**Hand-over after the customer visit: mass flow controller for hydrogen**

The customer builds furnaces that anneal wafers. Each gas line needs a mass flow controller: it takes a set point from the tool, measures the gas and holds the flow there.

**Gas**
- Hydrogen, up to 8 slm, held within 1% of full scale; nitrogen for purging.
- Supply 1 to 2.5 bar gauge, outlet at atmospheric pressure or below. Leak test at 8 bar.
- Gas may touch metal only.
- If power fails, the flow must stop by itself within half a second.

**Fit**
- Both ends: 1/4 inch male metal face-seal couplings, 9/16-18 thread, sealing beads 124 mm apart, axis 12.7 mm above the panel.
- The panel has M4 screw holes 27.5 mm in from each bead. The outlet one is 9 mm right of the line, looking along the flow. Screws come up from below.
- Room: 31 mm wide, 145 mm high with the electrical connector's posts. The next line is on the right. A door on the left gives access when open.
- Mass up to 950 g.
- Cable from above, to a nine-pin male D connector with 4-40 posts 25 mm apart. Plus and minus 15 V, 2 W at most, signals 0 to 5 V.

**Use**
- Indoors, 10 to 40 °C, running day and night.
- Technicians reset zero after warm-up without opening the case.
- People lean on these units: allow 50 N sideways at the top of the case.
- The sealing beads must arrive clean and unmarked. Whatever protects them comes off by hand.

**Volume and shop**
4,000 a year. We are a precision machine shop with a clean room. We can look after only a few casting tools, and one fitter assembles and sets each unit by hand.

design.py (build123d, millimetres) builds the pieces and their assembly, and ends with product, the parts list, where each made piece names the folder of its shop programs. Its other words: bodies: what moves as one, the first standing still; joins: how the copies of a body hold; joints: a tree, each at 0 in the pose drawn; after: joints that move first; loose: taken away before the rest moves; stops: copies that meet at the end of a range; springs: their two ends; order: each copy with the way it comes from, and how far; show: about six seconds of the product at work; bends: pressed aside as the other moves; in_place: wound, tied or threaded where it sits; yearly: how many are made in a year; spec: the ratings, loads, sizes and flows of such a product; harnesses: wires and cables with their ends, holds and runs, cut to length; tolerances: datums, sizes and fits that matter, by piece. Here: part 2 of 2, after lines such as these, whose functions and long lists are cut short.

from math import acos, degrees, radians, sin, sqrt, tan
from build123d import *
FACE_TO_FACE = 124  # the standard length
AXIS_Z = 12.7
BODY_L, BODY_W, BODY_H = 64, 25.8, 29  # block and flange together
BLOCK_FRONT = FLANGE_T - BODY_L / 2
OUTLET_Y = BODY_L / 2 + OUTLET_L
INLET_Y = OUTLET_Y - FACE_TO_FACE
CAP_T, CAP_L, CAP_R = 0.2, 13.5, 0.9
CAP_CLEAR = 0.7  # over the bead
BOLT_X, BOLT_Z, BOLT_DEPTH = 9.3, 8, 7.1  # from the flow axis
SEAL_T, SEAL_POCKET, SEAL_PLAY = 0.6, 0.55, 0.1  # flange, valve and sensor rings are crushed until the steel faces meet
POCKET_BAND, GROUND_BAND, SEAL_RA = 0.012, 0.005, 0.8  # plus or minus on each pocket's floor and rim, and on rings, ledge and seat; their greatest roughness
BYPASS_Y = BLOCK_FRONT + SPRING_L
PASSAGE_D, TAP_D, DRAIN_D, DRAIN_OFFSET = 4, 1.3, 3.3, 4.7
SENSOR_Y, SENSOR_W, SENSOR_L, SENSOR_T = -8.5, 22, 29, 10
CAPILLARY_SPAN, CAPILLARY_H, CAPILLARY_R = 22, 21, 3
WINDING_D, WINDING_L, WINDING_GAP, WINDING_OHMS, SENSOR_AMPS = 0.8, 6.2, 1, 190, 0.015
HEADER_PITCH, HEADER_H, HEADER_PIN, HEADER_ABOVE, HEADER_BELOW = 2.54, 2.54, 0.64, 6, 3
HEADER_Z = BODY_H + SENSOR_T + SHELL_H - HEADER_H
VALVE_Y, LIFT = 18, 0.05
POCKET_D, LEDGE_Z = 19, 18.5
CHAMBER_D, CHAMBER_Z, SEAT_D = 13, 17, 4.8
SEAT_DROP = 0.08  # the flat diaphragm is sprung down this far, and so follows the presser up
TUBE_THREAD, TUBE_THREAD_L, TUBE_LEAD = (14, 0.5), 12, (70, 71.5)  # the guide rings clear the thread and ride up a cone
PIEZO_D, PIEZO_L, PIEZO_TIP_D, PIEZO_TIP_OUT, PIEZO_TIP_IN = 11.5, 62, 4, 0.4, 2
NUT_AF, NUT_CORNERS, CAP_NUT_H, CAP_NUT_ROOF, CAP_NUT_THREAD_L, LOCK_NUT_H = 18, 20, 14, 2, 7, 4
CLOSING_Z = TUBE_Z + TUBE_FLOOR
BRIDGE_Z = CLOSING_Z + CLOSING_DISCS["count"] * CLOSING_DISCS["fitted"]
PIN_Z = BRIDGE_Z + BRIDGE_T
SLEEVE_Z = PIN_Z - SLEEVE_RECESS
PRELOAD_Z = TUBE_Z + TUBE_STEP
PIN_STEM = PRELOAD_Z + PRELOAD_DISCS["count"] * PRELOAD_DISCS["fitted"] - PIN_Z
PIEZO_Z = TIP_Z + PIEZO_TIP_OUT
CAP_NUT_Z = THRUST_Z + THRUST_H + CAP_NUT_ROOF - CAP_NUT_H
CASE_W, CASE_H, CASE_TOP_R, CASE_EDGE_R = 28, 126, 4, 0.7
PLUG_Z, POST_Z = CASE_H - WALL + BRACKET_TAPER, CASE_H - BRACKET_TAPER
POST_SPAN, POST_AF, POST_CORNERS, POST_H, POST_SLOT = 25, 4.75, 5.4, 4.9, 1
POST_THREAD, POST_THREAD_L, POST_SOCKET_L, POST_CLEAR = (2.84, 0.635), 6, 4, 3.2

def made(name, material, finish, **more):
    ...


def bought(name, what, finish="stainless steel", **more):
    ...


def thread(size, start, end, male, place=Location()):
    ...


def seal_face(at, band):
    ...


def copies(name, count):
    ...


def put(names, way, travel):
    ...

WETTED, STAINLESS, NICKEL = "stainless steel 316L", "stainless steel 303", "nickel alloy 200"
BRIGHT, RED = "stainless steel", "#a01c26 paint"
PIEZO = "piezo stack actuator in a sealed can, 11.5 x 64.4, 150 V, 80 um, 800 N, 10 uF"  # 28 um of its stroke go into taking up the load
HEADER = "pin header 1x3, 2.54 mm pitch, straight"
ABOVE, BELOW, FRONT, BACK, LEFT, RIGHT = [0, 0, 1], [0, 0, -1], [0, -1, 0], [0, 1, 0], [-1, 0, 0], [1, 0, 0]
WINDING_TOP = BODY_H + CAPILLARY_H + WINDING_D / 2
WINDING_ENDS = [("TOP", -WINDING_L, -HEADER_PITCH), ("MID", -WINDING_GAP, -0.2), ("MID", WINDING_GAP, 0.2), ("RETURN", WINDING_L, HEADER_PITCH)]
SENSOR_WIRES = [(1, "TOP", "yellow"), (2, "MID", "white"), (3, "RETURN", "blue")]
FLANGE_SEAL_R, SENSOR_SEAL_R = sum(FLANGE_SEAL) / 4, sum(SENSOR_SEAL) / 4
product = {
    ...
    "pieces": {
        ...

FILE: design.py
        **made("Lock nut", STAINLESS, BRIGHT, threads=[thread(TUBE_THREAD, 0, LOCK_NUT_H, False)]),
        **made("Housing", "zinc", RED),
        **made("Cover", "zinc", RED),
        **made("Board", "FR4", "green"),
        **bought("Flange screw", "ISO4762 M4x10"),  # A4-80, waxed, 2.8 N m: 14 kN in all
        **bought("Valve screw", "ISO4762 M3x12", "blackened steel"),  # class 12.9, crosswise to 1.8 N m: 12 kN in all
        **bought("Dowel", "ISO2338 2x6"),
        **bought("Sensor screw", "ISO4762 M4x16"),  # A4-80, 2.2 N m
        **bought("Shell screw", "ISO4762 M2x8"),
        **bought("Board screw", "ISO4762 M2x5"),
        **bought("Washer", "ISO7089 M2"),
        **bought("Housing screw", "ISO10642 M2.5x8"),
        **bought("Cover screw", "ISO10642 M2.5x20"),
        **bought("Winding", "enamelled nickel-iron heater wire 0.025, 0.47 m, 190 ohm, 0.05 W", "copper", material="nickel alloy", grams=0.002),
        **bought("Lead bush", "silicone sleeving 4 x 3, 10.5 long", "white plastic", material="silicone", grams=0.07),
        **bought("Guide ring", "ORING 15x1", "black rubber", material="rubber FKM"),
        **bought("Closing springs", "7 disc springs DIN 2093 A, 8 x 4.2 x 0.4, 210 N", "blackened steel",
                 material="spring steel", grams=0.8, flexible=True),
        **bought("Preload springs", "5 disc springs DIN 2093 B, 10 x 5.2 x 0.4, 209 N", "blackened steel",
                 material="spring steel", grams=0.9, flexible=True),
        **bought("Piezo actuator", PIEZO, material="stainless steel 304", grams=28),
        **bought("Piezo tip", PIEZO, material="stainless steel 440C", grams=0.2),
        **bought("Thrust bearing", "miniature thrust ball bearing F6-12M, 6 x 12 x 4.5", material="bearing steel 100Cr6", grams=2),
        **bought("Terminal bar", HEADER, "black plastic", material="PBT-GF30", grams=0.06),
        **bought("Terminal pins", HEADER, "gold", material="brass", grams=0.12),
        **bought("Drain relay", "solid-state relay, normally closed, 350 V, 4-pin SOP", "black plastic",
                 material="FR4", grams=0.1),  # drains the actuator through 10 kohm; FR4 stands in for its epoxy case
        **bought("D plug", "D-sub 9 male connector, right angle, with 4-40 inserts", "nickel", material="steel", grams=9,
                 threads=[thread(POST_THREAD, 0, -POST_THREAD_L, False, Pos(side * POST_SPAN / 2, 0)) for side in (-1, 1)]),
        **bought("Post", "D-sub jack post 4-40, hexagon 4.75", "nickel", material="brass", grams=1,
                 threads=[thread(POST_THREAD, 0, -POST_THREAD_L, True), thread(POST_THREAD, POST_H, POST_H - POST_SOCKET_L, False)]),
    },
    "bodies": {
        "frame": ["Flow block-1"],
        "plunger": ["Actuator tube-1", "Presser-1", "Piezo actuator-1", "Bearing seat-1", "Lead bush-1", "Thrust bearing-1", "Cap nut-1", "Lock nut-1"],
        "cap": ["Shipping cap-1"],
        "outlet cap": ["Shipping cap-2"],
    },
    "joins": [
        ["Inlet fitting-1", "Inlet flange-1", "weld"],  # orbital butt weld
        ["Capillary-1", "Sensor base-1", "weld"],  # by laser, round each end in the base's underside
        *[[foil, other, "weld"] for foil in copies("Bypass foil", 2) for other in ("Bypass core-1", "Bypass-1")],  # laser tacks
        *[[dowel, "Flow block-1", "press"] for dowel in copies("Dowel", 2)],
        ["Thermal strap-1", "Capillary-1", "solder"],
        *[[winding, "Capillary-1", "glue"] for winding in copies("Winding", 2)],  # varnish
        ["Terminal pins-1", "Terminal bar-1", "press"],  # as the header is sold
        ["Terminal bar-1", "Sensor shell-1", "glue"],
        ["Presser-1", "Actuator tube-1", "press"],
        ["Lead bush-1", "Bearing seat-1", "press"],
        ["D plug-1", "Board-1", "solder"],
        ["Drain relay-1", "Board-1", "solder"],
    ],
    "joints": [
        # The actuator's stroke ends the lift. Cap nut and lock nut, set once and jammed, have no joint
        {"name": "valve", "type": "slide", "on": "frame", "moves": "plunger", "at": [0, VALVE_Y, SLEEVE_Z], "axis": ABOVE, "range": [0, LIFT]},
        {"name": "uncap", "type": "slide", "on": "frame", "moves": "cap", "at": [0, INLET_Y, AXIS_Z], "axis": FRONT, "range": [0, 25], "loose": True},
        {"name": "uncap outlet", "type": "slide", "on": "frame", "moves": "outlet cap", "at": [0, OUTLET_Y, AXIS_Z], "axis": BACK, "range": [0, 25], "loose": True},
    ],
    "stops": [{"joint": "valve", "at": 0, "between": ["Presser-1", "Diaphragm-1"]}],  # the diaphragm lands on the block's seat
    "bends": [["Diaphragm-1", "Presser-1"]],
    "springs": [
        {"copy": "Bypass spring-1", "from": ["frame", [0, BLOCK_FRONT, AXIS_Z]], "to": ["frame", [0, BYPASS_Y, AXIS_Z]]},
        {"copy": "Closing springs-1", "from": ["plunger", [0, VALVE_Y, CLOSING_Z]], "to": ["frame", [0, VALVE_Y, BRIDGE_Z]]},
        {"copy": "Preload springs-1", "from": ["plunger", [0, VALVE_Y, PRELOAD_Z]], "to": ["frame", [0, VALVE_Y, PIN_Z + PIN_STEM]]},
    ],
    "harnesses": [
        {"name": "Winding ends", "after": "Terminal pins-1",
         "ends": {**{f"w{i}": {"on": f"Winding-{i // 2 + 1}", "by": "lead", "at": [0, SENSOR_Y + y, WINDING_TOP], "out": ABOVE}
                     for i, (net, y, pin) in enumerate(WINDING_ENDS)},
                  **{f"t{i}": {"on": "Terminal pins-1", "by": "solder", "at": [0, SENSOR_Y + pin, HEADER_Z - HEADER_BELOW], "out": BELOW}
                     for i, (net, y, pin) in enumerate(WINDING_ENDS)}},
         "runs": [[f"w{i}", length, f"t{i}"] for i, length in enumerate((8, 3, 3, 8))],
         "wires": [[net, f"w{i}.1", f"t{i}.1", "AWG44 copper", SENSOR_AMPS] for i, (net, y, pin) in enumerate(WINDING_ENDS)]},
        {"name": "Sensor lead", "after": "Housing screw-2",
         "ends": {"sensor": {"on": "Terminal pins-1", "by": "solder", "at": [0, SENSOR_Y, HEADER_Z + HEADER_H + HEADER_ABOVE],
                             "out": ABOVE, "row": [0, 1, 0], "pitch": HEADER_PITCH},
                  "board": {"board": "Board-1", "ref": "J2"}},
         "runs": [["sensor", 21, "board"]],
         "wires": [[net, f"sensor.{pin}", f"board.{pin}", f"AWG28 PTFE {colour}", SENSOR_AMPS] for pin, net, colour in SENSOR_WIRES]},
        {"name": "Actuator lead", "after": "Housing screw-2",
         "ends": {"piezo": {"on": "Piezo actuator-1", "by": "lead", "at": [0, VALVE_Y, PIEZO_Z + PIEZO_L], "out": ABOVE, "row": RIGHT, "pitch": 1.2},
                  "board": {"board": "Board-1", "ref": "J3", "fitted_in_place": True}},
         "runs": [{"via": ["piezo", 48, [0, VALVE_Y, CAP_NUT_Z + CAP_NUT_H], [-5, VALVE_Y - 7, CAP_NUT_Z + CAP_NUT_H + 5], "board"],
                   "cover": "sleeve"}],
         "wires": [["PIEZO", "piezo.1", "board.1", "AWG28 PTFE red", 0.02], ["-15V", "piezo.2", "board.2", "AWG28 PTFE black", 0.02]]},
    ],
    "order": [
        {"group": "inlet", "steps": [{"put": ["Inlet flange-1"]}, put("Inlet fitting-1", FRONT, 10)]},
        {"group": "bypass", "steps": [{"put": ["Bypass core-1"]}, *[{"put": [foil], "in_place": "wound"} for foil in copies("Bypass foil", 2)],
                                      put("Bypass-1", BACK, 20)]},
        {"group": "sensor", "steps": [
            {"put": ["Capillary-1"]},
            {"put": copies("Winding", 2), "in_place": "wound"},  # on the spinning tube, before its legs are bent
            put("Sensor base-1", BELOW, 20),
            put("Thermal strap-1", RIGHT, 15),
            put("Sensor shell-1", RIGHT, 15),
            put(["Terminal bar-1", "Terminal pins-1"], LEFT, 15),
            put("Sensor shell-2", LEFT, 15),
            put("Shell screw-1", RIGHT, 20),
            put("Shell screw-2", LEFT, 20)]},
        {"group": "sleeve", "steps": [{"put": ["Guide sleeve-1"]}, *[put(name, ABOVE, 30) for name in copies("Guide ring", 3)]]},
        {"group": "plunger", "steps": [
            {"put": ["Actuator tube-1"]},
            put("Presser-1", BELOW, 10),
            put("Closing springs-1", ABOVE, 90),
            put("Bridge-1", LEFT, 20)]},  # a forked drift holds the springs down meanwhile
        {"group": "board", "steps": [{"put": ["Board-1"]}, put("Drain relay-1", RIGHT, 10), put("D plug-1", LEFT, 10)]},
        {"group": "housing", "steps": [
            {"put": ["Housing-1"]},
            put("@board", LEFT, 30),
            put(copies("Post", 2), ABOVE, 10),
            put(copies("Washer", 4), LEFT, 30),
            put(copies("Board screw", 4), LEFT, 30)]},
        {"put": ["Flow block-1"]},
        put(copies("Dowel", 2), FRONT, 10),
        *[put(name, FRONT, 30) for name in ("Bypass seal-1", "@bypass", "Bypass spring-1", "Flange seal-1", "@inlet")],
        put(copies("Flange screw", 4), FRONT, 12),
        *[put(name, ABOVE, 90) for name in ("Valve seal-1", "Diaphragm-1", "Clamp ring-1", "@plunger", "@sleeve")],
        put(copies("Valve screw", 4), ABOVE, 90),
        *[put(name, ABOVE, 90) for name in ("Lock nut-1", "Preload springs-1", "Preload pin-1")],
        put(["Piezo actuator-1", "Piezo tip-1"], ABOVE, 70),
        *[put(name, ABOVE, 20) for name in ("Bearing seat-1", "Lead bush-1", "Thrust bearing-1", "Cap nut-1")],
        put(copies("Sensor seal", 2), ABOVE, 10),
        put("@sensor", ABOVE, 90),
        put(copies("Sensor screw", 2), ABOVE, 40),
        put("@housing", ABOVE, 120),
        put("Housing screw-1", LEFT, 10),
        put("Housing screw-2", RIGHT, 10),
        put("Cover-1", LEFT, 30),
        put(copies("Cover screw", 2), LEFT, 25),
        put("Shipping cap-1", FRONT, 20),
        put("Shipping cap-2", BACK, 20),
    ],
    "show": [
        {"move": {"uncap": 25, "uncap outlet": 25}, "seconds": 1.5},
        {"move": {"valve": LIFT}, "seconds": 1.5},
        {"move": {"valve": 0}, "seconds": 1.5},
        {"move": {"uncap": 0, "uncap outlet": 0}, "seconds": 1.5},
    ],
    "tolerances": {  # each ring stands 0.02 to 0.08 proud of its pocket, and the seat lies 0.07 to 0.09 under the ledge
        "Flow block": {"general": "ISO 2768-mK", "features": [
            seal_face([0, BLOCK_FRONT, AXIS_Z + BOLT_Z], POCKET_BAND),
            seal_face([FLANGE_SEAL_R, BLOCK_FRONT + SEAL_POCKET, AXIS_Z], POCKET_BAND),
            seal_face([0, SENSOR_Y, BODY_H], POCKET_BAND),
            *[seal_face([SENSOR_SEAL_R, SENSOR_Y + side * CAPILLARY_SPAN / 2, BODY_H - SEAL_POCKET], POCKET_BAND) for side in (-1, 1)],
            seal_face([FLANGE_SEAL_R, VALVE_Y, LEDGE_Z - SEAL_POCKET], POCKET_BAND),
            seal_face([POCKET_D / 2 - 1, VALVE_Y, LEDGE_Z], GROUND_BAND),
            seal_face([(SEAT_D + PASSAGE_D) / 4, VALVE_Y, LEDGE_Z - SEAT_DROP], GROUND_BAND)]},
        **{name: {"general": "ISO 2768-mK", "datums": [[r, 0, 0]], "features": [seal_face([r, 0, SEAL_T], GROUND_BAND)]}
           for name, r in (("Flange seal", FLANGE_SEAL_R), ("Valve seal", FLANGE_SEAL_R), ("Sensor seal", SENSOR_SEAL_R))},
    },
    "spec": {
        "size": [CASE_W, FACE_TO_FACE + 2 * (CAP_CLEAR + CAP_T), POST_Z + POST_H],
        "mates": [["Inlet fitting-1", "face seal 1/4 male", [0, INLET_Y, AXIS_Z], FRONT],
                  ["Flow block-1", "face seal 1/4 male", [0, OUTLET_Y, AXIS_Z], BACK],
                  ["Flow block-1", "MFC foot", [0, OUTLET_Y - FACE_TO_FACE / 2, 0], BELOW],  # all but its front hole
                  ["Flow block-1", "M4"]],
        "wetted": ["Inlet fitting-1", "Inlet flange-1", "Flow block-1", "Bypass-1", "Bypass spring-1", "Sensor base-1",
                   "Capillary-1", "Diaphragm-1", "Flange seal-1", "Valve seal-1", "Bypass seal-1", *copies("Sensor seal", 2),
                   "Bypass core-1", *copies("Bypass foil", 2)],
        "meets": ["H2", "N2"], "bar": 10, "range_c": [5, 50], "grams": 840,
        "volts": 30, "watts": 1.15,  # plus and minus 15 V about a common
        "hot": dict.fromkeys(copies("Winding", 2), 95),  # 45 K over the warmest ambient
        "flows": [{"of": "hydrogen", "bar": 3, "in": [0, INLET_Y + 3, AXIS_Z], "out": [0, OUTLET_Y - 3, AXIS_Z],
                   "open": {"valve": LIFT}, "shut": {"valve": 0}}],
        "loads": [{"in": "Flow block-1", "bar": 10}],
    },
}
